Subject: Slope mower for road and canal banks

Hello,

We sell and hire out machines for verge and embankment work. Our customers still cut their steepest banks on foot with brushcutters, and people fall. We want a radio-controlled tracked slope mower that one person can drive from safe ground. It should be a hybrid, with a petrol engine for cutting and electric travel at 48 V, which our workshops already service.

It must mow along banks of up to 45°, and drive up and down them between passes, at 2.5 km/h or more. We need a cut at least 600 mm wide, with a height that the operator can set by radio from 40 to 80 mm. The engine must stay properly lubricated on long passes along a bank. Expect rain, wet grass, dust, stones and branches.

The mower travels on our trailers, so it may be at most 1,750 mm long, 1,250 mm wide, 900 mm high and 450 kg. Our straps end in hooks 25 mm thick, and any one lashing point must take a pull of 2,750 N along the machine. The bodywork must bear 150 N pressed down on it. We want an emergency stop to ISO 13850 on the machine that takes a 200 N blow of the palm. That stop, or a lost radio signal, must halt both travel and cutter.

We expect to take 400 a year and can pay about €16,000 each, ex works. We know that you machine, cut, form, weld, paint and assemble in house, and buy in castings, forgings, extrusions, plastic and rubber mouldings, springs, gears, electronics and plating.

Could you send us a proposal?

Kind regards,
Purchasing, grounds machinery

The designer's answer:

**1. What a 45° bank asks**

I size travel at the full 450 kg. The pull down the bank is 450 × 9.81 × sin 45° = 3,120 N. With a tenth more for rolling resistance it is 3,430 N, or 1,720 N a track. For the mower not to tip sideways, its centre of mass must lie below about 550 mm, half the width over its treads, or 507 mm, half the width over its spikes, where the ground is too hard for them. Batteries and engine therefore sit close above the cutter's drive.

**2. The cutter goes between the tracks**

A deck in front would add its 700 mm blade circle to 1,198 mm of track. That makes 1,898 mm, too long for the trailer. Between the tracks there are 810 mm, which take a deck shell of 736 mm. The price is that the tracks run on uncut grass, and passes must overlap.

Four swinging blades on two levels fold back from a stone. A rigid bar would pass the blow to the spindle.

**3. A small, raised sprocket**

- Nine teeth at 60 mm pitch give a pitch radius of 86 mm, so each track needs 1,720 × 0.086 = 148 N m. Twelve teeth would need 197 N m, above the drive's rated 160.
- Each 1.8 kW motor gives 5.7 N m at 3,000 rpm. A 9:1 planetary reducer and gears of 22 and 77 teeth make 31.5:1, hence 95 rpm and 3.1 km/h.
- At the 300 N m peak the reducer carries 300 / 3.5 = 86 N m of its 90.
- The peak pull is 300 / 0.086 = 3.5 kN. The sprocket overhangs, so its outer 6206 bearing sees 3.5 × 148 / 80 = 6.5 kN, against about 11 kN static. Track tension and the gear's push use part of the rest.
- The 30 mm shaft bends at 3.5 kN × 68 mm, which is 90 MPa. With 57 MPa of torsion that makes 133 MPa, against a yield of about 750 in quenched and tempered 42CrMo4. Fatigue at its keyways is still to be worked out.
- Spring-applied brakes hold 8 × 31.5 = 252 N m a side, against 134 N m on the bank.

The track wraps only 49° of this sprocket, so one or two teeth carry the pull. Forged cores in the track take it. At the peak the teeth's 20° flanks push it outward with 3,500 × tan 20° = 1,270 N, and a jump would cost that side its brake as well. An acetal roller, grooved to clear the treads' spikes, therefore stands 2 mm over the treads and keeps the track down on the teeth. Its 8 mm plate on the chassis bends at 1,270 N × 86 mm, which is 198 MPa across its bolt hole, against 235. A jammed track can load an idler with two runs of 3.5 kN, so the rear fork must take 7 kN; a sum for its bridge and welds has yet to be made.

**4. The engine leans, and rises with the deck**

A fixed engine would stand at 45° on a long pass. I hang engine, generator, tank and batteries in a cradle that leans 20° each way about a lengthwise axis. That leaves 25°.

The cradle's pivots stand on the deck, not on the chassis. Engine and cutter then rise together, and the cutter shaft needs no long spline. A double constant-velocity joint on the tilt axis takes the lean. One plain universal joint at 20° would vary the cutter's speed by about 6% each way.

- **Tilt:** I estimate 114 kg, centred about 180 mm above the pivots. Still leaning downhill after a turn, it needs 114 × 9.81 × 0.18 × sin 65° = 182 N m. The 3,000 N actuator has at least 78 mm of lever, so 234 N m.
- **Lift:** deck and cradle come to an estimated 176 kg on 110 mm arms, hence 190 N m. A like actuator gives 3,000 × 0.092 = 276 N m at the highest cut, its worst place. Two cross shafts and a tie bar keep the deck level. Separate corner actuators would cost more and could skew it.

**5. Sharing 11.8 kW**

Two belts on pulleys of 140 and 180 mm turn the cutter at 3,300 × 140 / 180 = 2,570 rpm, through an electromagnetic clutch with a brake. A sprung jockey takes up belt stretch.

A ribbed belt drives a 3 kW generator. Climbing takes 3,430 N × 0.86 m/s = 2.95 kW before losses, all from the batteries, since the engine must then be off. Four 12 V 18 Ah blocks hold 864 Wh. At so high a draw they give only about a third of it, enough for some 4 minutes or 200 m of climbing. They are lead-acid because of the price aim; lithium would be lighter.

**6. Stopping without software**

One contact of the latching stop button feeds the main contactor's coil, the clutch and the engine's relays. The other feeds the motor drivers' enable and the brake relay. Pressing it therefore closes the brakes even while the motors generate downhill. A lost signal must bring about the same stop, and the receiver's serial line to the control board would leave that to software. The receiver therefore has two relays of its own, one in each stop circuit, which open when the signal is lost.

Motor drivers and control board sit in a welded steel box with a foam gasket, cable glands and a membrane vent. Leads between box and cradle hang in loops for lift and tilt. Both fuel hoses stay on the cradle, so they don't flex.

**7. A cage that opens in one piece**

A 25.4 mm tube cage carries the hood and swings forward 125° about the nose. The stop button stands 71 mm from a roof tube's axis, so the blow soon reaches the tube.

Lashing eyes are cut into the 6 mm S355 side plates, with 34 mm holes and 10 mm rims. Taken as a free ring, an eye sees 2,750 × 22 / π = 19,300 N mm on 100 mm³, or 193 MPa against 355.

**8. How the pieces are made at 400 a year**

- **Chassis, deck, cradle, track frames:** S235 sheet and tube, laser-cut, bent, sawn and welded. No press tools to pay off.
- **Cage tubes, lashing plates, lift lever, blade carriers:** S355, bent or sawn from tube, or laser-cut.
- **Blades:** laser-cut 42CrMo4, cranked, hardened and ground.
- **Cutter hub and bearing housings:** turned from C45 and aluminium bar.
- **Flaps:** die-cut EPDM.
- **Idlers, rollers, sprockets:** sand-cast ductile iron, machined only at rims, hubs and seats as needed.
- **Gear cases:** sand-cast A356, milled.
- **Track cores:** forged C45; 34,400 a year justify the dies.
- **Track spikes:** turned from C45.
- **Tracks:** rubber press-moulded round cores, spikes and steel cords.
- **Grooved rollers over the sprockets:** turned from acetal bar, on pins of C45.
- **Drive shafts and gears:** 42CrMo4 and 16MnCr5, turned, with ground seats or bores.
- **Hood:** vacuum-formed ASA on a one-sided tool; injection tooling would not pay at this volume. Its holes are large, so that it can grow in the sun.
- **Fuel tank:** rotation-moulded HDPE.
- **Bought:** engine, clutch, generator, motors, reducers, brakes, actuators, joint, batteries, radio, bearings and belts.

**9. Order of assembly**

1. Weld and coat the frames. Hang the lift shafts and tie bar in the chassis.
2. Fit gear cases, reducers, motors and sprockets.
3. Dowel the track frames to the chassis and bolt them from inside.
4. Build the cutter into the deck, raise it from below and pin it to the lift arms.
5. Pin in both actuators. Build up the cradle, lower it onto joint and pivots, and pin the tilt actuator to it.
6. Draw in the rear idlers, lift on the tracks and tension them. Bolt the grooved rollers on over the sprockets.
7. Fit control box and leads, then hinge on cage and hood.

For service the hood opens after two lock pins are pulled. The belt guards come off with four bolts.

**10. Check against the brief**

- **Size:** met; 1,556 × 1,110 × 797 mm over guard, tracks and stop button, standing on its spikes.
- **Mass:** met on paper. I aimed at 350 kg, but my sum of the pieces is nearer 393 kg, to be weighed.
- **48 V travel:** met.
- **Speed:** met along the bank; 3.1 km/h. Uphill the batteries sag under their load, and below 48 × 2.5 / 3.1 = 39 V the mower drops under 2.5 km/h, so a climb on half-drained blocks is to be tested. Downhill the braking resistor takes its 1.8 kW for only 40 s, or 34 m, so long descents are missed. At 450 kg the bank gives back up to 0.9 × 3,120 N × 0.86 m/s = 2.4 kW, so resistor and chopper must give way to ones that take this lastingly, the resistor in open air, since one so large won't fit under the control box. Its place, out of reach of hands and dry grass, is still to be worked out, as are its leads and a thermal switch that closes the brakes if it overheats.
- **45° bank:** drive torque met, at 148 N m of 160 with the 300 N m peak in hand; brakes met. Grip needs a friction of 1.0 on grass; that and tipping are to be tested. Wet grass gives rubber treads less, so every link has a steel spike that stands out by 8 mm from rubber blocks of 6 mm. Some 25 are on the ground at once, each pressed in with 3,120 / 25 = 125 N. If a pull test still falls short, the mower needs a winch line from the top of the bank.
- **Lubrication:** to be tested. 25° of lean remains along the bank, so I specify an engine whose maker allows 25° lastingly. Driving straight up or down is not corrected at all. Beyond 25° of pitch the control board, which carries a tilt sensor, therefore stops the engine, and the batteries drive alone. The mower reverses up and comes down nose first, for with the engine's head downhill oil would run into the cylinder. With the nose uphill beyond 25°, the board lets it only back down.
- **Cut:** met; 700 mm wide, 30 to 90 mm high on hard ground, or 22 to 82 mm where the spikes sink in.
- **Lashing:** met; 193 MPa, and a 25 mm hook enters the 34 mm eye.
- **150 N on the bodywork, 200 N on the stop:** to be tested.
- **Stop to ISO 13850, and radio loss:** circuits provided for both; both to be tested. The standard also asks for yellow behind the red button; the roof there is black, so a yellow disc must be added.
- **Rain and dust:** to be tested.
- **Stones and branches:** the blades fold back, and rubber flaps hang before and behind the deck. Blows to the blades and thrown stones need a test.
- **Price:** not costed; suppliers' quotes and our own hours must be summed against the €16,000 before release. Lead batteries, tool-free steelwork and the formed hood serve it.

Weak spots that stay open: the short sprocket wrap, whose roller must be proved at the peak pull; steel spikes that can slide on a bare metal ramp, so the trailer's needs boards or rubber mats, which I have yet to ask of you; a tank of only about 5 litres, to be enlarged if that is too little for your work; a generator belt whose rating the supplier must confirm; and a rear bar that yields at about 1.7 kN in its middle, so it stops branches, not posts, and needs a thicker tube if you expect those.

The model that follows doesn't yet have the lasting braking resistor and its chopper, nor the yellow disc behind the stop button, and that holds up its release.

design.py (build123d, millimetres) builds the pieces and their assembly, and ends with product, the parts list, where each made piece names the folder of its shop programs. Its other words: bodies: what moves as one, the first standing still; joins: how the copies of a body hold; joints: a tree, each at 0 in the pose drawn; stops: copies that meet at the end of a range; loops: pins that close a linkage; couples: gears, screws, belts and cables; followers: pushed along until they touch; rolls: how it runs on the floor; springs: their two ends; cables: drawn only; order: each copy with the way it comes from, and how far; show: about six seconds of the product at work; along: threaded on before the wire is fixed; bends: pressed aside as the other moves; yearly: how many are made in a year; spec: the ratings, loads, sizes and flows of such a product; drives: what moves each axis. Part 1 of 6:

FILE: design.py
"""Radio-controlled hybrid tracked slope mower. x runs from the nose to the engine end, y across, z up; the left side is -y."""
import functools
import math

from build123d import *


SIDES = {"left": -1, "right": 1}
PITCHES = {3: 0.5, 4: 0.7, 5: 0.8, 6: 1, 8: 1.25, 10: 1.5, 12: 1.75, 16: 2}  # ISO 261 coarse threads
CLEAR = {3: 3.4, 4: 4.5, 5: 5.5, 6: 6.6, 8: 9, 10: 11, 12: 13.5}  # ISO 273 clearance holes
PLATE, HEAVY = 8, 10  # loaded plates, and those that carry a bearing housing
PANEL_HOLE = 22.3  # for a 22 mm switch, IEC 60947-5-1
LEAD = 0.5  # lead-in chamfers
EDGE_BREAK = 0.3  # brushed off the cut edges of sheet that a hand meets and that is too large to tumble
SLIP = 0.02  # what a sliding seat comes off the shaft
KEY_W, KEY_H, KEY_SUNK, KEY_HUB = 8, 7, 4, 3.3  # DIN 6885 key for shafts of 25 and 30
WHEEL_BEARING, SHAFT_BEARING = (20, 47, 14), (30, 62, 16)  # 6204 and 6206
SHAFT_D, COLLAR_D = SHAFT_BEARING[0], 36
JOURNAL_D, SEAT_D = SHAFT_D + 0.01, SHAFT_BEARING[1] - 0.03  # k5 on the shaft, N7 in aluminium
END_WASHER, END_WASHER_HOLE, END_TAP = (40, 4), 11.5, 20  # on M10 in a shaft's end, and on the crankshaft's bolt
PIN_D, PIN_THREAD, PIN_SHORT, PIN_ARM, PIN_FLOAT, PIN_LONG, PIN_HINGE = 12, 10, 10, 12, 16, 30, 40  # ISO 7379 shoulder screws
BUSH_D, PIVOT_GAP = 14, 1.5  # flanged bush 12 x 14 x 9, and the room for its flange
FLOAT = (PIN_FLOAT - PIN_SHORT) / 2  # one pivot of a pair locates; the other floats so far each way, for the weldments' tolerance

# ---------------------------------------------------------------- tracks
TRACK_Y, TRACK_W = 480, 150  # rubber track 150 x 60 x 43
PITCH, LINKS = 60, 43
BAND, CORD, TREAD_H = 14, 7, 6  # band, pitch line over its inside, tread blocks
PLY_W, PLY_T = 61, 1.6  # two plies of steel cords on the pitch line, whose plain rubber edges the mould locates
PLY_Y = (TRACK_W - PLY_W) / 2
TREAD_L, TREAD_W, TREAD_DRAFT, TREAD_ROWS = 46, 32, 15, (27, 58)
WINDOW, SKIN = (42, 19), 1  # between two cores, for a tooth of the sprocket; the rubber over a core's bridge
CORE_Z, CORE_DRAFT, CORE_BRIDGE, CORE_WING = 5, 5, (22, 12), (56, 4.2, 2.8)  # forged cores under the cords: parting, draft, the bridge that the teeth push, half span and thicknesses
HORN_YS, HORN_FOOT, HORN_TIP, HORN_H = (10.5, 17), 20, 10, 16  # two guide horns on each core
SPIKE_D, SPIKE_FOOT, SPIKE_OUT = 8, (16, 10, 13), 8  # steel spikes in the tread; diameter and ends of the foot, which lies over the cords
TREAD = BAND + TREAD_H
GROUND = TREAD + SPIKE_OUT  # on a hard floor the mower stands on its spikes
IDLER_R, ROLLER_R, SPOKES = 92, 56, 6
IDLER_HALF, ROLLER_HALF, GROOVE_HALF, RIM_T, HUB_R, HUB_CORE = 38, 44, 18, 9, 31, 20
WEB_T, CAP_T = 12, 7  # webs and spokes feed the rims from the hub as the casting freezes
TEETH, TOOTH_W, POCKET_HALF, FLANK, FLANK_H, TOOTH_H = 9, 16, 11.2, 20, 11, 16
SPROCKET_R = round(TEETH * PITCH / math.tau - CORD)
SPROCKET_HUB = (26, -36, 20)  # radius, inboard and outboard end
KEEPER_R, KEEPER_HALF, KEEPER_ANGLE, KEEPER_GAP, KEEPER_GROOVE = 30, 60, 109, 2, (13, 17)  # a roller over the middle of the sprocket's wrap; width and bottom radius of its grooves for the spikes
KEEPER_PIN_D, KEEPER_COLLAR_D, KEEPER_PLAY = 25, 34, 0.5
FRONT_IDLER, REAR_IDLER, SPROCKET = (-474, GROUND + IDLER_R), (484, 130), (-375, 232)
ROLLER_XS, ROLLER_Z = (-296, -79, 79, 296), GROUND + ROLLER_R
TIE_XS, TIE_Z, TIE_D, TIE_TAP = (-209, 209), 100, 25, (12, 24)
FRAME_T, FRAME_XS, FRAME_TOP = 4, (-368, 332), 160
FRAME_IN, FORK_IN = ROLLER_HALF + CAP_T, IDLER_HALF + CAP_T  # half widths between the cheeks
FRONT_ARM_T, FORK_ARM_T, BRIDGE_X = 6, 5, 372
OUTRIGGER_XS, OUTRIGGER_HALF, OUTRIGGER_TOP, OUTRIGGER_OUT, GUSSET_TOP = (-250, 274), 37, 204, 505, 216
MOUNT_HALF, MOUNT_LOW, MOUNT_TOP = 66, 144, 232
MOUNT_HOLES, MOUNT_PIN, MOUNT_PIN_D = [(u, z) for u in (-14, 14) for z in (160, 188)], (48, 160), 10  # bolted from inside, clear of the track
SLIDER, SLIDER_X, SLIDER_PLAY, SLIDER_TAP = 30, 195, 0.3, 72
SCREW_Z = FRAME_TOP + SLIDER_PLAY + SLIDER / 2
SCREW_LUG_XS, TENSION_L, SPANNER_ROOM = (-72, 76), 300, 28
TENSION = (-40, 5)  # from where the track slips on to where a new one is tight; the thread has 7 more for wear

# ---------------------------------------------------------------- travel drives; along the output shaft, 0 is the drive wall's inner face
MODULE, GEAR_TEETH, PINION_TEETH, BACKLASH, PLANETARY = 2, 77, 22, 0.12, 9
CENTRES, MOTOR_ANGLE = MODULE * (GEAR_TEETH + PINION_TEETH) / 2, 135
CASE_DEEP, CASE_FLOOR, CASE_WALL, CASE_ROOMS, CASE_DRAFT = 54, 12, 6, (83, 31), 1.5
CASE_BOLT_R, CASE_BOLT_ANGLES, CASE_DOWEL_ANGLES, CASE_BOSS_R, DOWEL_D = 93, (55, 105, 155, 205, 255, 305), (80, 280), 9.5, 6
NOSE_R, NOSE_L, NOSE_CORE, NOSE_FILLET, CASE_PILOT = 39, 102, 26, 5, (112, 8)  # the pilot stands in the drive wall
OUTPUT_BEARINGS, SEAL = (-6, 74), (40, 62, 7)
GEAR_ZS, GEAR_HUB_END, PINION_ZS, PINION_HUB_END, PINION_BORE = (-41, -19), -48, (-43, -18), -49, 20
REDUCER_L, REDUCER_D, REDUCER_PILOT, REDUCER_PCD = 60, 90, 50, 72
MOTOR_L, MOTOR_D, MOTOR_FLANGE, MOTOR_PCD, MOTOR_SHAFT = 140, 120, 130, 145, 19  # 130 frame
BRAKE_D, BRAKE_L, BRAKE_PCD, BRAKE_BORE, BRAKE_LEVER = 103, 42.8, 90, 14, 100

# ---------------------------------------------------------------- chassis
RAIL, RAIL_WALL, RAIL_R, RAIL_OUT, RAIL_TOP, RAIL_XS = 50, 3.2, 6, 390, 322, (-660, 775)
RAIL_IN, RAIL_LOW = RAIL_OUT - RAIL, RAIL_TOP - RAIL
FRONT_BEAM_X, REAR_BEAM = -615, (40, 60)
BEAM_VENT = 4
HANGER_GUSSET_X, HANGER_GUSSET_T = 36, 6
WALL_Y = RAIL_IN - HEAVY
SPROCKET_OUT = TRACK_Y - WALL_Y
SIDE_PLATE_T, STOP_D, STOP_L, STOP_ARM = 6, 16, 34, 45
EYE_R, EYE_HOLE, TIE_DOWNS = 27, 34, ((-648, 238), (714, 250))
FLAP_W, FLAP_T, FLAP_X, FLAP_BOLT_Z, FLAP_YS, STRIP = 600, 5, 765, 245, (-270, -135, 0, 135, 270), (26, 3)
FLAP_STRAIGHT, FLAP_CURVE, FLAP_SWEEP = 60, 420, 21

# ---------------------------------------------------------------- deck and lift
CUT_W, CUT_H, CUT_RANGE, CUTTER_X = 700, 75, (30, 90), 200
DECK_T, DECK_TOP, DECK_XS, DECK_HALF, DECK_LOW, CHUTE_HALF = 3, 150, (-215, 600), 368, 66, 265
CHUTE_END, CHUTE_FLAP_YS = 690, (-240, -120, 0, 120, 240)
BAFFLE_R, BAFFLE_SWEEP, DECK_LIP, FRONT_FLAP_Z = CUT_W / 2 + 8, 96, 108, 124
LIFT_XS, LIFT_Z, LIFT_D, LIFT_ARM, TIE_ARM, LEVER_ARM = (-250, 605), 235, 28, 110, 70, 100
LIFT_ANGLE = math.degrees(math.asin((CUT_H - sum(CUT_RANGE) / 2) / LIFT_ARM))  # the arms lie level at mid height
LIFT_SWING = math.degrees(math.asin((CUT_RANGE[1] - CUT_RANGE[0]) / 2 / LIFT_ARM))
ARM_Y, LEVER_Y, ARM_SLOT = 317, -298, 8  # the rear arms' slots take up the spacing of the shafts
BEAM_Y = ARM_Y - (HEAVY + PLATE) / 2 - PIVOT_GAP  # the left arms are heavy: they alone hold deck and engine sideways on a bank
TIE_Y = BEAM_Y + FLOAT
CRANK_Y = TIE_Y + PLATE + PIVOT_GAP
TOWER_XS, RIB_XS, RIB = (-146, 549), (112, 288, 675), (40, 6)  # the last rib ties the beams' tails to the chute's roof
TILT_Z, TILT = 270, 20
HOUSING_L, HOUSING_D, HOUSING_PILOT, HOUSING_FLANGE, HOUSING_PCD = 62, 76, 3, (116, 10), 96
JOINT_D, JOINT_L, JOINT_SPAN, JOINT_BORE, JOINT_DEEP = 44, 100, 40, 25, 38  # double constant-velocity joint: hubs, length, centres
BLADE_T, BLADE_W, BLADE_PIVOT, BLADE_BEVEL, BLADE_LAND, BLADE_EDGE = 4, 50, 215, 25, 0.5, 70
BLADE_CRANK, BLADE_KNEES = 12, (26, 46)
BLADE_L = CUT_W / 2 - 1 - BLADE_PIVOT
BLADE_BUSH_BORE = 12.2
BLADE_BUSH, CARRIER_T, LEVELS, CARRIER_PILOT, CARRIER_PCD, CUTTER_HUB_D = (20, 4.5, 32, 3), 6, 22, 50, 74, 98
CARRIER_Z = CUT_H + BLADE_CRANK + BLADE_BUSH[1]
ACTUATOR_SHORT, EYE_W, EYE_ROOM = 228, 19.5, 20
BOSS_D, BOSS_L, BOSS_HOLE, BOSS_SEAT = 28, 28, 28.25, PIN_LONG - EYE_ROOM
LIFT_ANCHOR, TILT_ANCHOR, TILT_EYE = (10, 297), (270, 200), (50, 340)
LONG_BOSS_L = RAIL_OUT + LEVER_Y - PLATE / 2 - EYE_ROOM

# ---------------------------------------------------------------- cradle and what it carries
CRADLE_T, CRADLE_TOP, CRADLE_XS, CRADLE_HALF, CRADLE_LOW, CRADLE_BOLT_Z = 4, 380, (-218, 560), 207, 340, 352
HANGER_XS = (TOWER_XS[0] + PLATE + PIVOT_GAP, TOWER_XS[1] - PLATE - PIVOT_GAP - FLOAT)
ENGINE_X, ENGINE_FEET, CRANK_D, CRANK_KEY, BARREL_Y = 400, 90, 25.4, 6.35, -40  # 1 inch crankshaft with a 1/4 inch key
ENGINE_PILOT, CRANK_THREAD, CRANK_PITCH, CRANK_BOLT_L = 80, 11.11, 1.27, 25.4  # its end is tapped 7/16-20 UNF
GENERATOR, GENERATOR_SIZE, GENERATOR_PCD, GENERATOR_SHAFT = (67, -130), (150, 140), 110, 20
BELT, GROOVE_PITCH = (9.7, 8, 2), 12  # ISO 4184 XPZ: top width, height, pitch line under the top; ISO 4183 grooves
CUTTER_BELT_Z, CLUTCH_PD, JACK_PD = 334, 140, 180  # two belts
JOCKEY_D, JOCKEY_W, JOCKEY_PIVOT, JOCKEY_ARM, JOCKEY_TAIL, JOCKEY_ANGLE = 80, 28, (412, -110), 105, 65, 172.5  # a sprung pulley on the back of their slack run
SPRING_WIRE, SPRING_D, SPRING_COILS, SPRING_FREE, SPRING_L, HOOK_HOLE = 3, 22, 24, 107, 152, 5  # 225 N, for 240 N in the slack run of new belts
TROUGH_T, TROUGH_XS, TROUGH_KNEE, TROUGH_FLOOR, TROUGH_BOLT_XS, TROUGH_HOLE = 1.6, (5, 508), 290, (130, 250), (70, 460), 108  # the belts' guards
START_RELAY_AT, IGNITION_RELAY_AT, GROMMET_AT, GROMMET_HOLE = (230, -178), (230, -120), (480, -150), 12
CHARGE_BELT_Z, CRANK_RIM_D, GENERATOR_RIM_D = 359.5, 95, 71  # the generator's ribbed belt, and its pulleys' effective diameters
PK_RIBS, PK_PITCH, PK_BELT = 5, 3.56, (4.5, 2.4)  # ISO 9982 section PK: heights of the belt and of its ribs
PK_FLANK, PK_LAND, PK_FLOOR, PK_EDGE = 20, 0.35, 0.7, 2.5  # ISO 9982 grooves: half angle, land between two, floor, and from the last to the rim's face
CLUTCH_LOW, CLUTCH_STOP_R, ADJUST = 270, 88, 10
BATTERY, BATTERY_X, BATTERY_YS, TRAY_T, TRAY_H = (181, 77, 167), -120, (-154, -77, 0, 77, 154), 2, 30  # 12 V 18 Ah blocks
STRAP_W, STRAP_T, PAD_T, PAD_GAP = 30, 2, 6, 4  # the straps squeeze their foam pads by a third
BATTERY_PLAY, TANK_PLAY = (1.5, 2.5), 1
HARNESS_CLIP_XS = (-190, 30, 270)
TANK, TANK_AT, TANK_WALL, TANK_R, TANK_STRAP_Y = (220, 132, 200), (126, 129), 4, 20, 156
NECK_AT, NECK_D, NECK_H, NECK_BORE, NECK_PILOT = (60, -20), 44, 18, 32, 38
PICKUP_AT, PICKUP_HOLE, PICKUP_H, PICKUP_L = (0, -20), 14, 14, 26
COWL_T, COWL_W, COWL_BOLT_XS = 1.6, 125, (-50, 170)
COWL_ROOF = [(-218, 572), (-112, 636), (70, 636), (140, 614)]
STAY_T, MUFFLER_AT, MUFFLER = 6, (678, -173, 452), (80, 108, 200)
MUFFLER_BOLTS, OUTLET_Z = ((602, 565), (602, 605)), 163
PORT, PORT_D, PORT_BOLTS, PORT_GASKET_T, PORT_TAP = (252, 150), 24, (-28, 28), 1.5, 26  # the exhaust port, from the engine's feet
SHIELD_T, SHIELD_GAP, SHIELD_SCREW_ZS, LOUVRE_PITCH, CAP_SCREW_YS = 1.2, 10, (14, 186), 11, (-36, 36)

# ---------------------------------------------------------------- control box
BOX_T, BOX_FLOOR, BOX_H, LID_LIP = 2, 390, 93, 16
GASKET_W, GASKET_T, LID_GAP = 8, 4.5, 3  # the posts let the lid squeeze its foam by a third
BOX_PLAN = [(-320, 300), (-525, 300), (-615, 150), (-615, -150), (-525, -300), (-320, -300)]
POSTS = [(x, s * y) for s in (-1, 1) for x, y in ((-336, 80), (-336, 200), (-336, 284), (-396, 284), (-456, 284), (-516, 284), (-544, 238), (-571, 192), (-599, 146), (-599, 49))]
POST_D, POST_TAP = 10, (5, 12)
CLUTCH_STOP_D = 12
STAND_T, STAND_X, STAND_W, STAND_HOLES = 3, -428, 106, [(u, z) for u in (-36, 36) for z in (418, 456)]
STAND_FOOT, STAND_BOLTS = 346, [(u, 360) for u in (-30, 30)]
DRIVER, DRIVER_AT, DRIVER_HOLES = (130, 95, 55), (-445, 195), [(u, v) for u in (-55, 55) for v in (-38, 38)]
BOARD, BOARD_AT, BOARD_T, BOARD_LIFT = (110, 170), (-535, 0), 1.6, 10
BOARD_HOLES = [(-50, -80), (-50, 0), (-50, 80), (0, 0), (50, -80), (50, -20), (50, 20), (50, 80)]
PLUGS = {"supply": (15, -20), "receiver": (-37, 45), "stop": (15, 18), "left driver": (7, -72), "right driver": (7, 72), "contactor": (35, 72),
         "second stop": (-18, 45), "brake relay": (-20, 74)}  # upright ones on the board
CONTACTOR_AT, FUSE_AT, ISOLATOR_AT = (-425, 80), (-425, -80), (-115, 445)
BRAKE_RELAY_AT, CHOPPER_AT, RESISTOR, RESISTOR_AT = (-425, 124), (-425, -122), (50, 260, 30), (-355, 0)
EDGE_PLUG_YS, EDGE_PLUG_Z = (-36, 0, 36), 416  # lift actuator, engine, tilt actuator
RECEIVER, RECEIVER_AT = (120, 80, 60), (-410, 200)
WALL_GLANDS = {16: [*[(y, EDGE_PLUG_Z) for y in EDGE_PLUG_YS], (-18, 452), (18, 452)], 20: [(-172, 445), (130, 445)]}  # by thread: those three, 12 V; 48 V
FLOOR_GLANDS = {16: [(-575, -168), (-355, -165)], 32: [(-563, -115), (-563, 115)]}  # the stop button, the braking resistor; the motors
LID_GLAND, VENT_AT = (-572, 45), (-240, 445)

# ---------------------------------------------------------------- hood and cage
HINGE, OPEN = (-667, 349), 125
CAGE_D, CAGE_WALL, CAGE_BEND, ROD_D, ROD_WALL = 25.4, 2.3, 65, 16, 1.6
CAGE_Y, ROOF_Y, ROOF_Z, CAGE_REAR, CAGE_FOOT, PLUG_HEAD = 374, 286, 749, 818, 290, 3
HOOP = [(HINGE[0], CAGE_Y, HINGE[1] - 18), (HINGE[0], CAGE_Y, 603), (-240, ROOF_Y, ROOF_Z),
        (612, ROOF_Y, ROOF_Z), (CAGE_REAR, CAGE_Y, 619), (CAGE_REAR, CAGE_Y, CAGE_FOOT + PLUG_HEAD)]
SIDE_RAIL_Z, REAR_BAR_Z, ROOF_BAR_XS, LOCK_Z, LOCK_D, NOTCH_SHORT = 379, 434, (-85, 575), 320, 10, 6
SLEEVE_D, SLEEVE_BORE, SLEEVE_YS = 18, 12.2, (CAGE_Y - 17, RAIL_OUT - 1)
HOOP_HOLES = [(HINGE, SLEEVE_D + 0.2), ((CAGE_REAR, LOCK_Z), LOCK_D + 0.5)]
ROOF_T, ROOF_XS, ROOF_HALF, STOP_BUTTON = 1.6, (-106, 606), 270, (270, -215)
NOSE_PLATE_ZS, NOSE_PLATE_T = (392, 476), 3
GUARD_FOOT, GUARD_TOP, GUARD_H, GUARD_LEAN, GUARD_T, GUARD_TAB_T, GUARD_TAB_YS = 250, 150, 138, 10, 1.6, 6, (-150, 150)
HOOD_T, HOOD_W, HOOD_FOOT, HOOD_TOP, HOOD_DRAFT = 3.2, 698, 330, 730, 3
HOOD_REAR, HOOD_RAKE = 296, 12
HOOD_CREST = -68  # the roof line is level behind this place
HOOD_CURVES = ((1800, 13), (230, 86))  # radius of the roof line, and the slope at which it ends
HOOD_FLAT, HOOD_CROWN = 60, ((700, 9), (60, 34))  # across: half the flat middle, then crown, and the bend into the shoulder
HOOD_CREASE_R, HOOD_CORNER_R = 34, 22
SKIRT_OUT, SKIRT_TOP, SKIRT_BLEND = 5, 383, 18  # the lower edge is set out all round
HOOD_SLOTS = [(-222, 68, 545), (-113, 68, 563), (-5, 70, 570), (110, 74, 573)]  # front edge at half height, width, top
SLOT_FOOT, SLOT_LEAN = 386, 6
HOOD_WINDOWS = [[(-290, 292, 8), (-100, 296, 12), (-100, 214, 12), (-255, 214, 40)], [(-60, 296, 12), (135, 296, 12), (128, 214, 12), (-60, 214, 25)]]
HOOD_ARCH = [(292, 300, 0), (288, 575, 90), (165, 678, 110)]
HOOD_TAB_XS, HOOD_BOLT_Z, HOOD_HOLE, HOOD_TAB_T, HOOD_TAB_W = (-508, 165), 346, 11, 3, 46
BACKING_T, BACKING_XS, BACKING_H = 1.6, (-14, 38), 18
HOOD_CLIPS, ROOF_CLIP = [(-22, 584, 0), (-300, 562, 10), (-462, 505, 50), (-498, 410, 80)], (170, -238)  # x, z and slope of the stop button's lead


# ================================================================ sketches that many pieces share
def sin(a):
    return math.sin(math.radians(a))


def cos(a):
    return math.cos(math.radians(a))


def tan(a):
    return math.tan(math.radians(a))


def polar(r, a, about=(0, 0)):
    return (about[0] + r * cos(a), about[1] + r * sin(a))


def outline(corners, plane=Plane.XY):
    """A polygon from corners (u, v) or (u, v, radius)."""
    with BuildSketch() as sketch:
        area = sum(a[0] * b[1] - a[1] * b[0] for a, b in zip(corners, [*corners[1:], corners[0]]))
        Polygon(*[c[:2] for c in corners[::1 if area > 0 else -1]], align=None)
        for u, v, *radius in corners:
            if radius and radius[0]:
                fillet(sketch.vertices().sort_by_distance((u, v, 0))[0], radius[0])
    return sketch.sketch.moved(plane.location)


def both_sides(half):
    """The corners of an outline that is symmetric about u = 0."""
    return [*half, *[(-u, *rest) for u, *rest in half[::-1] if u]]


def tangents(wheels):
    """For wheels (u, v, r) in anticlockwise order: the angle at which a band round them leaves each."""
    return [math.degrees(math.atan2(b[1] - a[1], b[0] - a[0]) - math.acos((a[2] - b[2]) / math.dist(a[:2], b[:2])))
            for a, b in zip(wheels, [*wheels[1:], wheels[0]])]


def wrapped(wheels, grow=0, plane=Plane.XY):
    """The area inside a band that is stretched round wheels (u, v, r), in anticlockwise order; r is negative for a wheel on its back."""
    leaves = tangents(wheels)
    with BuildSketch() as sketch:
        with BuildLine():
            for k, (u, v, r) in enumerate(wheels):
                nu, nv, nr = wheels[(k + 1) % len(wheels)]
                CenterArc((u, v), abs(r + grow), leaves[k - 1] + 180 * (r < 0), (leaves[k] - leaves[k - 1]) % 360 - 360 * (r < 0))
                Line(polar(r + grow, leaves[k], (u, v)), polar(nr + grow, leaves[k], (nu, nv)))
        make_face()
    return sketch.sketch.moved(plane.location)


def folded(path, t, r, plane=Plane.XY):
    """The section of a bent sheet along its middle line, with inside radius r, or that of each corner (u, v, radius)."""
    ways = [math.degrees(math.atan2(b[1] - a[1], b[0] - a[0])) for a, b in zip(path, path[1:])]
    left, right = [], []
    for point, before, after in zip(path, [ways[0], *ways], [*ways, ways[-1]]):
        turn = (after - before + 180) % 360 - 180
        reach, across = t / 2 / cos(turn / 2), before + turn / 2 + 90
        inside = r or point[2]
        radii = (0, 0) if not turn else (inside, inside + t) if turn > 0 else (inside + t, inside)
        left.append((*polar(reach, across, point), radii[0]))
        right.append((*polar(-reach, across, point), radii[1]))
    return outline(right + left[::-1], plane)


def section(corners):
    """Half the section of a turned piece, from corners (r, z) or (r, z, chamfer)."""
    points = []
    for before, (r, z, *edge), after in zip([corners[-1], *corners], corners, [*corners[1:], corners[0]]):
        for other in (before, after) if edge else ():
            share = edge[0] / math.dist((r, z), other[:2])
            points.append((r + (other[0] - r) * share, z + (other[1] - z) * share))
        points += [] if edge else [(r, z)]
    return outline(points, Plane.XZ)


def at(x, y, z, axis=(0, 0, 1), across=None):
    """A place, with its z along axis and its x along across."""
    if across is None:
        across = (0, 1, 0) if abs(Vector(axis).X) > 0.9 else (1, 0, 0)
    return Plane((x, y, z), x_dir=across, z_dir=axis).location


def ring_of(d, angles):
    return [polar(d / 2, a) for a in angles]


CROSS = (45, 135, 225, 315)
UP = (Align.CENTER, Align.CENTER, Align.MIN)
DOWN = (Align.CENTER, Align.CENTER, Align.MAX)


# ================================================================ features that many pieces share; each works on the open builder
def holes(places, d):
    """Round holes in the open sketch."""
    with Locations(*places):
        Circle(d / 2, mode=Mode.SUBTRACT)


def tap_hole(place, d, deep):
    """A blind tapped hole, down from place, with three pitches of core hole under it."""
    with Locations(place):
        Cylinder(d / 2, deep, align=DOWN, mode=Mode.SUBTRACT)
        Cylinder((d - PITCHES[d]) / 2, deep + 3 * PITCHES[d], align=DOWN, mode=Mode.SUBTRACT)


def key_seat(d, z, length, side=1):
    """A keyway in a shaft along z, on its +x or -x side."""
    extrude(wrapped([(0, z + way * (length - KEY_W) / 2, KEY_W / 2) for way in (-1, 1)], 0, Plane.YZ.offset(side * (d / 2 - KEY_SUNK))), side * KEY_H, mode=Mode.SUBTRACT)


def keyway(bore, w=KEY_W, deep=KEY_HUB, low=-500, high=500, count=1):
    """Keyways through a hub's bore, the first on its +x side."""
    with Locations((0, 0, low)), PolarLocations(0, count):
        Box(bore / 2 + deep, w, high - low, align=(Align.MIN, Align.CENTER, Align.MIN), mode=Mode.SUBTRACT)


def rod(d, low, high, centre=(0, 0), mode=Mode.ADD):
    with Locations((*centre, low)):
        Cylinder(d / 2, high - low, align=UP, mode=mode)


def block(xs, ys, zs, r=0, mode=Mode.ADD):
    extrude(outline([(x, y, r) for x, y in ((xs[0], ys[0]), (xs[1], ys[0]), (xs[1], ys[1]), (xs[0], ys[1]))], Plane.XY.offset(zs[0])), zs[1] - zs[0], mode=mode)


def flange(a, b, normal, t, r, high, gap=0):
    """A flange on the edge a to b of a sheet's middle plane, which has the sheet on its left seen from normal. It rises along normal to high over that plane."""
    a, b, normal = Vector(a), Vector(b), Vector(normal)
    along = (b - a).normalized()
    bend = r + t / 2
    plane = Plane(a + along * gap, x_dir=along.cross(normal), z_dir=-along)
    with BuildSketch() as shape:
        with Locations((0, bend)):
            Circle(r + t)
            Circle(r, mode=Mode.SUBTRACT)
            Rectangle(2 * (r + t), 2 * (r + t), align=(Align.MIN, Align.MAX), mode=Mode.INTERSECT)
        with Locations((bend, bend)):
            Rectangle(t, high - bend, align=(Align.CENTER, Align.MIN))
    extrude(shape.sketch.moved(plane.location), (b - a).length - 2 * gap, dir=along)


def break_edges(piece, size, welded=lambda point: False):
    """Break the cut edges on both sides of a sheet, but for its seams, round holes and the reliefs of its bends. Size 0 leaves them as the laser cuts them."""
    normals = {}
    for face in piece.faces():
        for edge in face.edges():
            normals.setdefault(edge, []).append(face.normal_at(edge @ 0.5))
    square = [edge for edge, (first, *others) in normals.items() if others and first.dot(others[0]) < 0.5]
    if size:
        chamfer([edge for edge in square if edge.length > HEAVY and not edge.is_closed and not welded(edge @ 0.5)], size)


def inset_corners(corners, by):
    """The corners of an anticlockwise polygon, moved in."""
    moved = []
    for a, b, c in zip([corners[-1], *corners], corners, [*corners[1:], corners[0]]):
        before, after = (math.degrees(math.atan2(q[1] - p[1], q[0] - p[0])) for p, q in ((a, b), (b, c)))
        turn = (after - before + 180) % 360 - 180
        moved.append(polar(by / cos(turn / 2), before + turn / 2 + 90, b))
    return moved


def gear_outline(teeth, plane):
    """Involute teeth of 20 degrees, the first on +x."""
    pitch_r = MODULE * teeth / 2
    base_r, root_r, tip_r = pitch_r * cos(20), pitch_r - 1.25 * MODULE, pitch_r + MODULE
    involute = lambda r: math.degrees(math.tan(a := math.acos(min(base_r / r, 1))) - a)
    half = lambda r: 90 / teeth - math.degrees(BACKLASH / 2 / pitch_r) + involute(pitch_r) - involute(r)
    low = max(base_r, root_r)
    radii = (low, (low + tip_r) / 2, tip_r)
    with BuildSketch() as sketch:
        with BuildLine():
            for k in range(teeth):
                a, step = 360 * k / teeth, 360 / teeth
                for way in (-1, 1):
                    ThreePointArc(*[polar(r, a + way * half(r)) for r in radii])
                    if low > root_r:
                        Line(polar(root_r, a + way * half(low)), polar(low, a + way * half(low)))
                ThreePointArc(*[polar(tip_r, a + way * half(tip_r)) for way in (-1, 0, 1)])
                ThreePointArc(polar(root_r, a + half(low)), polar(root_r, a + step / 2), polar(root_r, a + step - half(low)))
        make_face()
    return sketch.sketch.moved(plane.location)


# ================================================================ track
TRACK_WHEELS = [(*FRONT_IDLER, IDLER_R), (ROLLER_XS[-1], ROLLER_Z, ROLLER_R), (*REAR_IDLER, IDLER_R), (*SPROCKET, SPROCKET_R)]


def track_places(count, phase=0):
    """Even steps along the track's pitch line, from a pocket of the sprocket: planes on the band's inside, z outward."""
    leaves, runs = tangents(TRACK_WHEELS), []
    for k, (x, z, r) in enumerate(TRACK_WHEELS):
        nx, nz, nr = TRACK_WHEELS[(k + 1) % len(TRACK_WHEELS)]
        wrap = (leaves[k] - leaves[k - 1]) % 360
        runs.append((math.radians(wrap) * (r + CORD), (x, z), r, leaves[k - 1], wrap))
        runs.append((math.dist(polar(r, leaves[k], (x, z)), polar(nr, leaves[k], (nx, nz))), (x, z), r, leaves[k], 0))
    total, places = sum(run[0] for run in runs), []
    pocket = math.radians((leaves[-1] - MOTOR_ANGLE + 180 / TEETH) % 360) * (SPROCKET_R + CORD)
    for n in range(count):
        s = (total - runs[-1][0] - pocket + (n + phase) * total / count) % total
        for length, centre, r, start, wrap in runs:
            if s <= length:
                a = start + wrap * s / length
                x, z = polar(0 if wrap else s, a + 90, polar(r, a, centre))
                places.append(Plane((x, 0, z), x_dir=(-sin(a), 0, cos(a)), z_dir=(cos(a), 0, sin(a))))
                break
            s -= length
    return places


def make_track_cords():
    """Endless steel cords side by side, as one ply."""
    with BuildPart() as ply:
        extrude(wrapped(TRACK_WHEELS, CORD + PLY_T / 2, Plane.XZ), PLY_W / 2, both=True)
        extrude(wrapped(TRACK_WHEELS, CORD - PLY_T / 2, Plane.XZ), PLY_W / 2, both=True, mode=Mode.SUBTRACT)
    return ply.part


def core_bridge(grow=0):
    long, high = CORE_BRIDGE
    return wrapped([(way * (long - high) / 2, CORE_Z, high / 2) for way in (-1, 1)], grow, Plane.XZ)


def make_track_core():
    """x runs along the track, and z = 0 is the band's inside. The sprocket pushes the bridge, and the wings lead its push into the cords."""
    (long, high), (span, root, tip), (inner, outer) = CORE_BRIDGE, CORE_WING, HORN_YS
    low, top, lean = CORE_Z - high / 2, CORE_Z + high / 2, HORN_H * tan(CORE_DRAFT)
    front = [(inner + 1, top, 1.5), (inner + 2, CORE_Z), (span, CORE_Z), (span - 0.4, CORE_Z - tip, 1.5), (outer, CORE_Z - root, 1.5),
             (outer - lean, -HORN_H, 1.5), (inner + lean, -HORN_H, 1.5), (inner, low, 1.5)]
    with BuildPart() as core:
        extrude(core_bridge(), span + 1, both=True)
        for s in (-1, 1):
            extrude(outline(both_sides([(HORN_FOOT / 2, CORE_Z), (HORN_TIP / 2, -HORN_H, 3)]), Plane.XZ.offset(s * (inner + outer) / 2)), (outer - inner) / 2 + 1.5, both=True)
        extrude(outline(both_sides(front), Plane.YZ), long, both=True, mode=Mode.INTERSECT)
    return core.part


def make_track_spike():
    """z leads out of the tread, and z = 0 is the band's inside."""
    (foot_d, low, high), tip = SPIKE_FOOT, TREAD + SPIKE_OUT
    with BuildPart() as spike:
        revolve(section([(0, low), (foot_d / 2, low, LEAD), (foot_d / 2, high, LEAD), (SPIKE_D / 2, high), (SPIKE_D / 2, tip - 6), (SPIKE_D / 4, tip), (0, tip)]), Axis.Z)
    return spike.part


def spike_places():
    """One in every link, in the inner tread blocks of either side by turns."""
    return [place.location * Pos(0, (-1) ** k * TREAD_ROWS[0], 0) for k, place in enumerate(track_places(LINKS))]


def track_inserts():
    """The plies of cords, the cores and the spikes."""
    ply, core, spike = make_track_cords(), make_track_core(), make_track_spike()
    return [Pos(0, s * PLY_Y, 0) * ply for s in (-1, 1)] + [place.location * core for place in track_places(LINKS)] + [place * spike for place in spike_places()]


@functools.cache
def track_body():
    root = 4  # the blocks start inside the band
    with BuildPart() as tread:
        with BuildSketch(Plane.XY.offset(BAND - root)):
            long, wide = TREAD_L / 2, TREAD_W / 2
            Polygon((long, -wide / 2), (long, wide / 2), (0, wide), (-long, wide / 2), (-long, -wide / 2), (0, -wide), align=None)
        extrude(amount=TREAD_H + root + 1, taper=TREAD_DRAFT)
    with BuildPart() as window:
        block(*[(-size / 2, size / 2) for size in WINDOW], (-BAND / 2, TREAD), 3)
    with BuildPart() as skin:
        extrude(core_bridge(SKIN), HORN_YS[0] + 1.5, both=True)
    with BuildPart() as track:
        extrude(wrapped(TRACK_WHEELS, BAND, Plane.XZ), TRACK_W / 2, both=True)
        extrude(wrapped(TRACK_WHEELS, 0, Plane.XZ), TRACK_W / 2, both=True, mode=Mode.SUBTRACT)
        add([tread.part.moved(place.location * Pos(0, s * y, 0)) for row, y in enumerate(TREAD_ROWS) for s in (-1, 1) for place in track_places(LINKS, row / 2)])
        extrude(wrapped(TRACK_WHEELS, TREAD, Plane.XZ), TRACK_W, both=True, mode=Mode.INTERSECT)
        add([window.part.moved(place.location) for place in track_places(LINKS, 0.5)], mode=Mode.SUBTRACT)
        add([skin.part.moved(place.location) for place in track_places(LINKS)])
    return track.part


@functools.cache
def make_track():
    with BuildPart() as track:
        add(track_body())
        add(track_inserts(), mode=Mode.SUBTRACT)
    return track.part


# ================================================================ hood
def arcs(start, curves, inset):
    """Points (start, middle, end) of tangent arcs that leave start level toward +u and curve down."""
    (u, v), slope, spans = start, 0, []
    for radius, end in curves:
        centre = (u - radius * sin(slope), v - radius * cos(slope))
        spans.append([polar(radius - inset, 90 - a, centre) for a in (slope, (slope + end) / 2, end)])
        (u, v), slope = polar(radius, 90 - end, centre), end
    return spans


def hood_body(inset, foot=HOOD_FOOT):
    """The hood as a solid, inset from its outer face."""
    far, back = 450, HOOD_REAR + 60
    with BuildLine(Plane.XZ) as roof_line:
        spans = [[(HOOD_CREST - u, z) for u, z in span] for span in arcs((0, HOOD_TOP), HOOD_CURVES, 0)]
        Line((back, HOOD_TOP), spans[0][0])
        for span in spans:
            ThreePointArc(*span)
        Line(spans[-1][-1], polar(far / 2, 180 + HOOD_CURVES[-1][1], spans[-1][-1]))
    with BuildSketch(Plane.YZ.offset(back)) as above:
        crown, bend = arcs((HOOD_FLAT, HOOD_TOP), HOOD_CROWN, inset)
        eave = (far, bend[-1][1] - (far - bend[-1][0]) * tan(HOOD_CROWN[-1][1]))
        with BuildLine():
            Line((-HOOD_FLAT, crown[0][1]), crown[0])
            for side in (-1, 1):
                ThreePointArc(*[(side * y, z) for y, z in crown])
                ThreePointArc(*[(side * y, z) for y, z in bend])
                Polyline(*[(side * y, z) for y, z in (bend[-1], eave, (far, HOOD_TOP + far))])
            Line((-far, HOOD_TOP + far), (far, HOOD_TOP + far))
        make_face()
    zs = (foot, HOOD_TOP + 20)
    sides = [(HOOD_W / 2 - inset / cos(HOOD_DRAFT) - (z - HOOD_FOOT) * tan(HOOD_DRAFT), z) for z in zs]
    rear = [(HOOD_REAR - inset / cos(HOOD_RAKE) - (z - HOOD_FOOT) * tan(HOOD_RAKE), z) for z in zs]
    with BuildPart() as body:
        extrude(outline([*rear, (-720, zs[1]), (-720, zs[0])], Plane.XZ), far, both=True)
        extrude(outline(both_sides(sides), Plane.YZ), 2 * far, both=True, mode=Mode.INTERSECT)
        sweep(above.sketch, roof_line.wire(), mode=Mode.SUBTRACT)
        flanks = [f for f in body.faces().filter_by(GeomType.PLANE) if abs(f.normal_at().Y) > 0.99]
        fillet([e for f in flanks for e in f.edges() if e.center().Z > foot + 1 and e.center().X < rear[1][0] - 20], HOOD_CREASE_R - inset)
        end = body.faces().filter_by(GeomType.PLANE).sort_by(Axis.X)[-1]
        fillet([e for e in end.edges() if e.center().Z > foot + 1], HOOD_CORNER_R - inset)
    return body.part


def hood_with_skirt(inset, foot=HOOD_FOOT):
    top = SKIRT_TOP - inset
    with BuildPart() as skirt:
        add(hood_body(inset - SKIRT_OUT, foot))
        split(bisect_by=Plane.XY.offset(top), keep=Keep.BOTTOM)
        fillet(skirt.faces().sort_by(Axis.Z)[-1].edges(), SKIRT_BLEND - inset)
    with BuildPart() as body:
        add([hood_body(inset, foot), skirt.part])
    return body.part


def hood_slots():
    """Corners (x, z, radius) of the side slots."""
    middle = (SLOT_FOOT + HOOD_SLOTS[-1][2]) / 2
    lean = lambda x, z, r: (x - (z - middle) * tan(SLOT_LEAN), z, r)
    last = len(HOOD_SLOTS) - 1
    return [[lean(x, SLOT_FOOT, 8), lean(x + w, SLOT_FOOT, 14 if k == last else 8), lean(x + w, top, 30 if k == last else 8), lean(x, top - 6, 20 if k == 0 else 8)]
            for k, (x, w, top) in enumerate(HOOD_SLOTS)]


def hood_bolts(out):
    """Places on the hood's bolts, so far outside its outer face."""
    return [at(x, s * HOOD_BOLT_Y, HOOD_BOLT_Z, (0, s * cos(HOOD_DRAFT), sin(HOOD_DRAFT)), (-s, 0, 0)) * Pos(0, 0, out) for s in SIDES.values() for x in HOOD_TAB_XS]


def hood_openings():
    """For roof, sides and rear wall: a plane outside it, and the corners of the openings in that plane."""
    sides = {f"{side} slots": (Plane((0, s * HOOD_W / 2, 0), x_dir=(-s, 0, 0), z_dir=(0, s, 0)), [[(-s * x, z, r) for x, z, r in slot] for slot in hood_slots()]) for side, s in SIDES.items()}
    return {"roof windows": (Plane.XY.offset(HOOD_TOP), [[(x, s * y, r) for x, y, r in window] for s in SIDES.values() for window in HOOD_WINDOWS]), **sides,
            "engine arch": (Plane.YZ.offset(HOOD_REAR), [both_sides(HOOD_ARCH)])}


@functools.cache
def make_hood():
    with BuildPart() as hood:
        add(hood_with_skirt(0))
        add(hood_with_skirt(HOOD_T, HOOD_FOOT - 5), mode=Mode.SUBTRACT)
        for plane, openings in hood_openings().values():
            for corners in openings:
                extrude(outline(corners, plane.offset(10)), -140, mode=Mode.SUBTRACT)
        with Locations(*hood_bolts(0)):
            Cylinder(HOOD_HOLE / 2, 4 * HOOD_T, mode=Mode.SUBTRACT)  # it slides round steel spacers as it grows in the sun
    return hood.part


# ================================================================ cage
def bent_tube(points, d, wall, radius):
    with BuildPart() as tube:
        with BuildLine() as path:
            FilletPolyline(*points, radius=radius)
        with BuildSketch(Plane(points[0], z_dir=Vector(points[1]) - Vector(points[0]))):
            Circle(d / 2)
            Circle(d / 2 - wall, mode=Mode.SUBTRACT)
        sweep(path=path.wire())
    return tube.part


def make_hoop(side):
    with BuildPart() as hoop:
        add(bent_tube([(x, side * y, z) for x, y, z in HOOP], CAGE_D, CAGE_WALL, CAGE_BEND))
        for (x, z), d in HOOP_HOLES:
            with Locations(at(x, side * CAGE_Y, z, (0, 1, 0))):
                Cylinder(d / 2, 2 * CAGE_D, mode=Mode.SUBTRACT)
    return hoop.part


def make_left_hoop():
    return make_hoop(-1)


def make_right_hoop():
    return make_hoop(1)


def make_hinge_sleeve():
    with BuildPart() as sleeve:
        rod(SLEEVE_D, *SLEEVE_YS)
        rod(SLEEVE_BORE, *SLEEVE_YS, mode=Mode.SUBTRACT)
    return sleeve.part


def notched_tube(d, wall, span, short):
    """A tube along x, notched to lie between two cage tubes along z whose axes are span apart."""
    with BuildPart() as tube:
        with BuildSketch(Plane.YZ):
            Circle(d / 2)
            Circle(d / 2 - wall, mode=Mode.SUBTRACT)
        extrude(amount=span / 2 - short, both=True)
        with Locations((-span / 2, 0), (span / 2, 0)):
            Cylinder(CAGE_D / 2, 2 * d, mode=Mode.SUBTRACT)
    return tube.part


def make_side_rail():
    return notched_tube(ROD_D, ROD_WALL, CAGE_REAR - HINGE[0], NOTCH_SHORT + 2)


def make_rear_bar():
    return notched_tube(CAGE_D, CAGE_WALL, 2 * CAGE_Y, NOTCH_SHORT)


def make_roof_bar():
    return notched_tube(CAGE_D, CAGE_WALL, 2 * ROOF_Y, NOTCH_SHORT)


def make_roof(edge=EDGE_BREAK):
    with BuildPart() as roof:
        extrude(folded([(ROOF_XS[0], -20), (ROOF_XS[0], ROOF_T / 2), (ROOF_XS[1], ROOF_T / 2), (ROOF_XS[1], -14)], ROOF_T, ROOF_T, Plane.XZ), ROOF_HALF, both=True)
        block((ROOF_XS[0] + 6, ROOF_XS[1] - 20), (-ROOF_Y, ROOF_Y), (0, ROOF_T))  # its sides are welded to the hoops
        with Locations(STOP_BUTTON):
            Cylinder(PANEL_HOLE / 2, 4 * ROOF_T, mode=Mode.SUBTRACT)
        break_edges(roof, edge)
    return roof.part


def make_nose_plate(edge=EDGE_BREAK):
    with BuildPart() as plate:
        low, high = NOSE_PLATE_ZS
        extrude(folded([(0, low), (0, high), (-20, high)], NOSE_PLATE_T, NOSE_PLATE_T, Plane.XZ), CAGE_Y - CAGE_D / 2, both=True)
        break_edges(plate, edge)
    return plate.part


GUARD = [(0, -GUARD_FOOT, 0), (0, -GUARD_TOP, GUARD_H), (0, GUARD_TOP, GUARD_H), (0, GUARD_FOOT, 0)]
GUARD_BEND, GUARD_SCREW_Z = 36, 32


def make_guard_hoop():
    with BuildPart() as hoop:
        add(bent_tube(GUARD, ROD_D, ROD_WALL, GUARD_BEND))
        with Locations(at(0, 0, 0, (0, 1, 0))):
            Cylinder(CAGE_D / 2, 3 * GUARD_FOOT, mode=Mode.SUBTRACT)
    return hoop.part


def make_guard_tab():
    with BuildPart() as tab:
        with BuildSketch(Plane.YZ):
            add(outline(both_sides([(15, CAGE_D / 2), (15, GUARD_SCREW_Z + 12, 8)])))
            holes([(0, GUARD_SCREW_Z)], 5)
        extrude(amount=-GUARD_TAB_T)
    return tab.part


def make_guard_plate(edge=EDGE_BREAK):
    low, high = CAGE_D / 2 + 2, GUARD_H - ROD_D / 2 - 1
    half = lambda z: GUARD_FOOT - 12 - z * (GUARD_FOOT - GUARD_TOP) / GUARD_H
    with BuildPart() as plate:
        with BuildSketch(Plane.YZ):
            add(outline(both_sides([(half(low), low, 4), (half(high), high, 27)])))
            holes([(y, GUARD_SCREW_Z) for y in GUARD_TAB_YS], CLEAR[5])
        extrude(amount=GUARD_T)
        break_edges(plate, edge)
    return plate.part


HOOD_BOLT_Y = HOOD_W / 2 + SKIRT_OUT / cos(HOOD_DRAFT) - (HOOD_BOLT_Z - HOOD_FOOT) * tan(HOOD_DRAFT)


def make_hood_tab():
    """About its bolt hole, on the hood's outer face; the web leans with that face and the foot lies under the side rail."""
    top = SIDE_RAIL_Z - ROD_D / 2 - HOOD_TAB_T / 2 - HOOD_BOLT_Z
    web = lambda z: (HOOD_TAB_T / 2 / cos(HOOD_DRAFT) - z * tan(HOOD_DRAFT), z)
    with BuildPart() as tab:
        extrude(folded([web(-16), web(top), (CAGE_Y + 6 - HOOD_BOLT_Y, top)], HOOD_TAB_T, HOOD_TAB_T, Plane.YZ), HOOD_TAB_W / 2, both=True)
        with Locations(at(0, 0, 0, (0, cos(HOOD_DRAFT), sin(HOOD_DRAFT)))):
            Cylinder(CLEAR[6] / 2, 4 * HOOD_TAB_T, mode=Mode.SUBTRACT)
    return tab.part


def make_backing_plate():
    """Inside the hood, about its bolt; it spreads the nut's load, and its short end keeps off the nose's curve."""
    low, (front, rear) = HOOD_FOOT + 2 - HOOD_BOLT_Z, BACKING_XS
    with BuildPart() as plate:
        with BuildSketch():
            add(outline([(front, low, 3), (rear, low, 3), (rear, BACKING_H, 8), (front, BACKING_H, 8)]))
            holes([(0, 0)], CLEAR[6])
        extrude(amount=BACKING_T / 2, both=True)
    return plate.part


# ================================================================ undercarriage; y = 0 is the middle of the track
def wheel_casting(radius, half, spokes, stock=0):
    """A twin-rim wheel about z, as cast with so much machining stock. The rims straddle the track's horns."""
    edge, web = GROOVE_HALF + 20, GROOVE_HALF + WEB_T
    rim, inside = radius + stock, radius - RIM_T
    with BuildPart() as wheel:
        revolve(outline([(HUB_CORE, 0), (HUB_R + 1, 0), (HUB_R + 1, GROOVE_HALF, 2), (rim, GROOVE_HALF), (rim - stock / 5, edge), (inside, edge), (inside - 0.5, web, 3),
                         (HUB_R + 0.5, web, 3), (HUB_R, half + stock), (HUB_CORE, half + stock)], Plane.XZ), Axis.Z)
        if spokes:
            with BuildSketch(Plane.XY.offset(GROOVE_HALF)) as windows:
                Circle(inside - 4)
                Circle(HUB_R + 4, mode=Mode.SUBTRACT)
                with PolarLocations(inside / 2, spokes):
                    Rectangle(inside, 13, mode=Mode.SUBTRACT)
                fillet(windows.vertices(), 5)
            extrude(amount=web - GROOVE_HALF, taper=-2, mode=Mode.SUBTRACT)
        mirror(about=Plane.XY)
    return wheel.part


def bearing_seats(half):
    """The room that is bored for a wheel's bearing, at +z."""
    seat, wide = WHEEL_BEARING[1] / 2 - SLIP / 2, WHEEL_BEARING[2]
    return section([(0, half - wide), (seat, half - wide), (seat, half - LEAD), (seat + LEAD, half), (0, half)])


def make_wheel(radius, half, spokes):
    with BuildPart() as wheel:
        add(wheel_casting(radius, half, spokes))
        revolve(bearing_seats(half), Axis.Z, mode=Mode.SUBTRACT)
        revolve(bearing_seats(half).rotate(Axis.X, 180), Axis.Z, mode=Mode.SUBTRACT)
    return wheel.part


def make_idler():
    return make_wheel(IDLER_R, IDLER_HALF, SPOKES)


def make_roller():
    return make_wheel(ROLLER_R, ROLLER_HALF, 0)

def make_axle(half):
    """It stops short of the cheeks, so that its bolts clamp caps and inner rings."""
    end, collar, r = half + CAP_T - 0.3, half - WHEEL_BEARING[2], WHEEL_BEARING[0] / 2 - SLIP / 2
    with BuildPart() as axle:
        revolve(section([(0, -end), (r, -end, LEAD), (r, -collar), (12.5, -collar), (12.5, collar), (r, collar), (r, end, LEAD), (0, end)]), Axis.Z)
        for way in (-1, 1):
            tap_hole(at(0, 0, way * end, (0, 0, way)), 10, END_TAP)
    return axle.part


def make_idler_axle():
    return make_axle(IDLER_HALF)


def make_roller_axle():
    return make_axle(ROLLER_HALF)


def make_dust_cap():
    bore = WHEEL_BEARING[0] / 2
    with BuildPart() as cap:
        revolve(section([(bore, 0, LEAD), (13.5, 0), (13.5, 1.5), (23, 1.5), (23, CAP_T, 1), (bore, CAP_T, LEAD)]), Axis.Z)
    return cap.part


def make_frame_tie():
    with BuildPart() as tie:
        Cylinder(TIE_D / 2, 2 * FRAME_IN)
        for way in (-1, 1):
            tap_hole(at(0, 0, way * FRAME_IN, (0, 0, way)), *TIE_TAP)
    return tie.part


def make_track_frame(edge=EDGE_BREAK):
    (front, rear), cheek, low, waist = FRAME_XS, FRAME_IN + FRAME_T / 2, ROLLER_Z - 25, ROLLER_Z + 10
    inner, outer, tie = ROLLER_XS[2], ROLLER_XS[3], TIE_XS[1]
    hem = [(inner - 36, waist, 8), (inner - 20, low, 18), (inner + 20, low, 18), (inner + 36, waist, 8), (tie - 42, waist, 10),
           (tie - 24, TIE_Z - 22, 14), (outer - 48, TIE_Z - 22, 14), (outer - 24, low, 20)]
    side = [(front, FRAME_TOP + 5), (front, ROLLER_Z - 4, 12), (-outer - 24, low, 20), *[(-x, z, r) for x, z, r in hem[::-1]], *hem, (rear, low, 32), (rear, FRAME_TOP + 5)]
    with BuildPart() as frame:
        extrude(folded([(-cheek, 0), (-cheek, FRAME_TOP - FRAME_T / 2), (cheek, FRAME_TOP - FRAME_T / 2), (cheek, 0)], FRAME_T, FRAME_T, Plane.YZ), -front + 10, both=True)
        with BuildSketch(Plane.XZ):
            add(outline(side))
            holes([(x, ROLLER_Z) for x in ROLLER_XS], CLEAR[10])
            holes([(x, TIE_Z) for x in TIE_XS], CLEAR[12])
        extrude(amount=2 * cheek, both=True, mode=Mode.INTERSECT)
        block((front - 20, front + 58), (-22, 22), (FRAME_TOP - 10, FRAME_TOP + 1), 8, Mode.SUBTRACT)  # the sprocket passes here
        block((SCREW_LUG_XS[0] - SPANNER_ROOM, SCREW_LUG_XS[0] + SPANNER_ROOM), (-SPANNER_ROOM, SPANNER_ROOM), (FRAME_TOP - 10, FRAME_TOP + 1), 8, Mode.SUBTRACT)  # for the spanners' jaws
        break_edges(frame, edge)
    return frame.part


def make_front_arm():
    x, z = FRONT_IDLER
    with BuildPart() as arm:
        with BuildSketch(Plane.XZ):
            add(outline([(x - 21, z - 21, 20), (FRAME_XS[0] + 38, z - 21, 4), (FRAME_XS[0] + 38, z + 25, 4), (x - 21, z + 21, 20)]))
            holes([FRONT_IDLER], CLEAR[10])
        extrude(amount=FRONT_ARM_T / 2, both=True)
    return arm.part


def make_outrigger():
    """From the mounting plate outward along y. The fork's slide bar runs through the notches of the rear ones."""
    leg, top, notch = OUTRIGGER_HALF - FRAME_T / 2, OUTRIGGER_TOP - FRAME_T / 2, SLIDER / 2 + SLIDER_PLAY
    start = RAIL_OUT + PLATE - TRACK_Y
    with BuildPart() as outrigger:
        extrude(folded([(-leg, FRAME_TOP), (-leg, top), (leg, top), (leg, FRAME_TOP)], FRAME_T, FRAME_T, Plane.XZ.offset(-start)), OUTRIGGER_OUT - TRACK_Y - start, dir=(0, 1, 0))
        block((-50, 50), (-notch, notch), (FRAME_TOP - 1, FRAME_TOP + 2 * notch), mode=Mode.SUBTRACT)
    return outrigger.part


def make_outrigger_gusset():
    with BuildPart() as gusset:
        extrude(outline(both_sides([(OUTRIGGER_HALF + 20, FRAME_TOP), (OUTRIGGER_HALF + 20, FRAME_TOP + 16, 6), (OUTRIGGER_HALF, GUSSET_TOP, 8)]), Plane.XZ), FRAME_T / 2, both=True)
    return gusset.part


MOUNT_PIN_SEAT = MOUNT_PIN_D - 0.02


def make_mounting_plate():
    with BuildPart() as plate:
        with BuildSketch(Plane.XZ):
            add(outline(both_sides([(MOUNT_HALF, MOUNT_LOW, 8), (MOUNT_HALF, MOUNT_TOP, 8)])))
            holes(MOUNT_HOLES, 8)
            holes([MOUNT_PIN], MOUNT_PIN_SEAT)
        extrude(amount=PLATE / 2, both=True)
    return plate.part


def make_screw_lug():
    with BuildPart() as lug:
        with BuildSketch(Plane.YZ):
            add(outline(both_sides([(FRAME_IN - FRAME_T, FRAME_TOP), (FRAME_IN - FRAME_T, FRAME_TOP + 8, 4), (16, SCREW_Z + 22, 12)])))
            holes([(0, SCREW_Z)], 16.5)
        extrude(amount=PLATE / 2, both=True)
    return lug.part


def make_fork_arm():
    x, z = REAR_IDLER
    with BuildPart() as arm:
        with BuildSketch(Plane.XZ):
            add(outline([(305, 112, 6), (410, 112, 30), (440, z - 26, 30), (x + 34, z - 26, 24), (x + 34, z + 26, 24), (440, z + 26, 30),
                         (400, 176, 12), (BRIDGE_X - 6, 176, 4), (BRIDGE_X - 6, 150, 4), (305, 150, 6)]))
            holes([REAR_IDLER], CLEAR[10])
        extrude(amount=FORK_ARM_T / 2, both=True)
    return arm.part


def make_fork_bridge():
    with BuildPart() as bridge:
        extrude(outline(both_sides([(FORK_IN, 128), (FORK_IN, 178, 4), (22, 198, 6)]), Plane.YZ.offset(BRIDGE_X)), HEAVY)
    return bridge.part


def make_slide_bar():
    """Along z, from the bridge to its tapped end."""
    with BuildPart() as bar:
        Box(SLIDER, SLIDER, BRIDGE_X - SLIDER_X, align=UP)
        tap_hole(Pos(0, 0, BRIDGE_X - SLIDER_X), 16, SLIDER_TAP)
    return bar.part


KEEPER_XZ = polar(SPROCKET_R + TREAD + KEEPER_GAP + KEEPER_R, KEEPER_ANGLE, SPROCKET)
KEEPER_ZS = (TRACK_Y - KEEPER_HALF - RAIL_OUT - PLATE, TRACK_Y + KEEPER_HALF - RAIL_OUT - PLATE)  # the roller's ends, from its plate outward
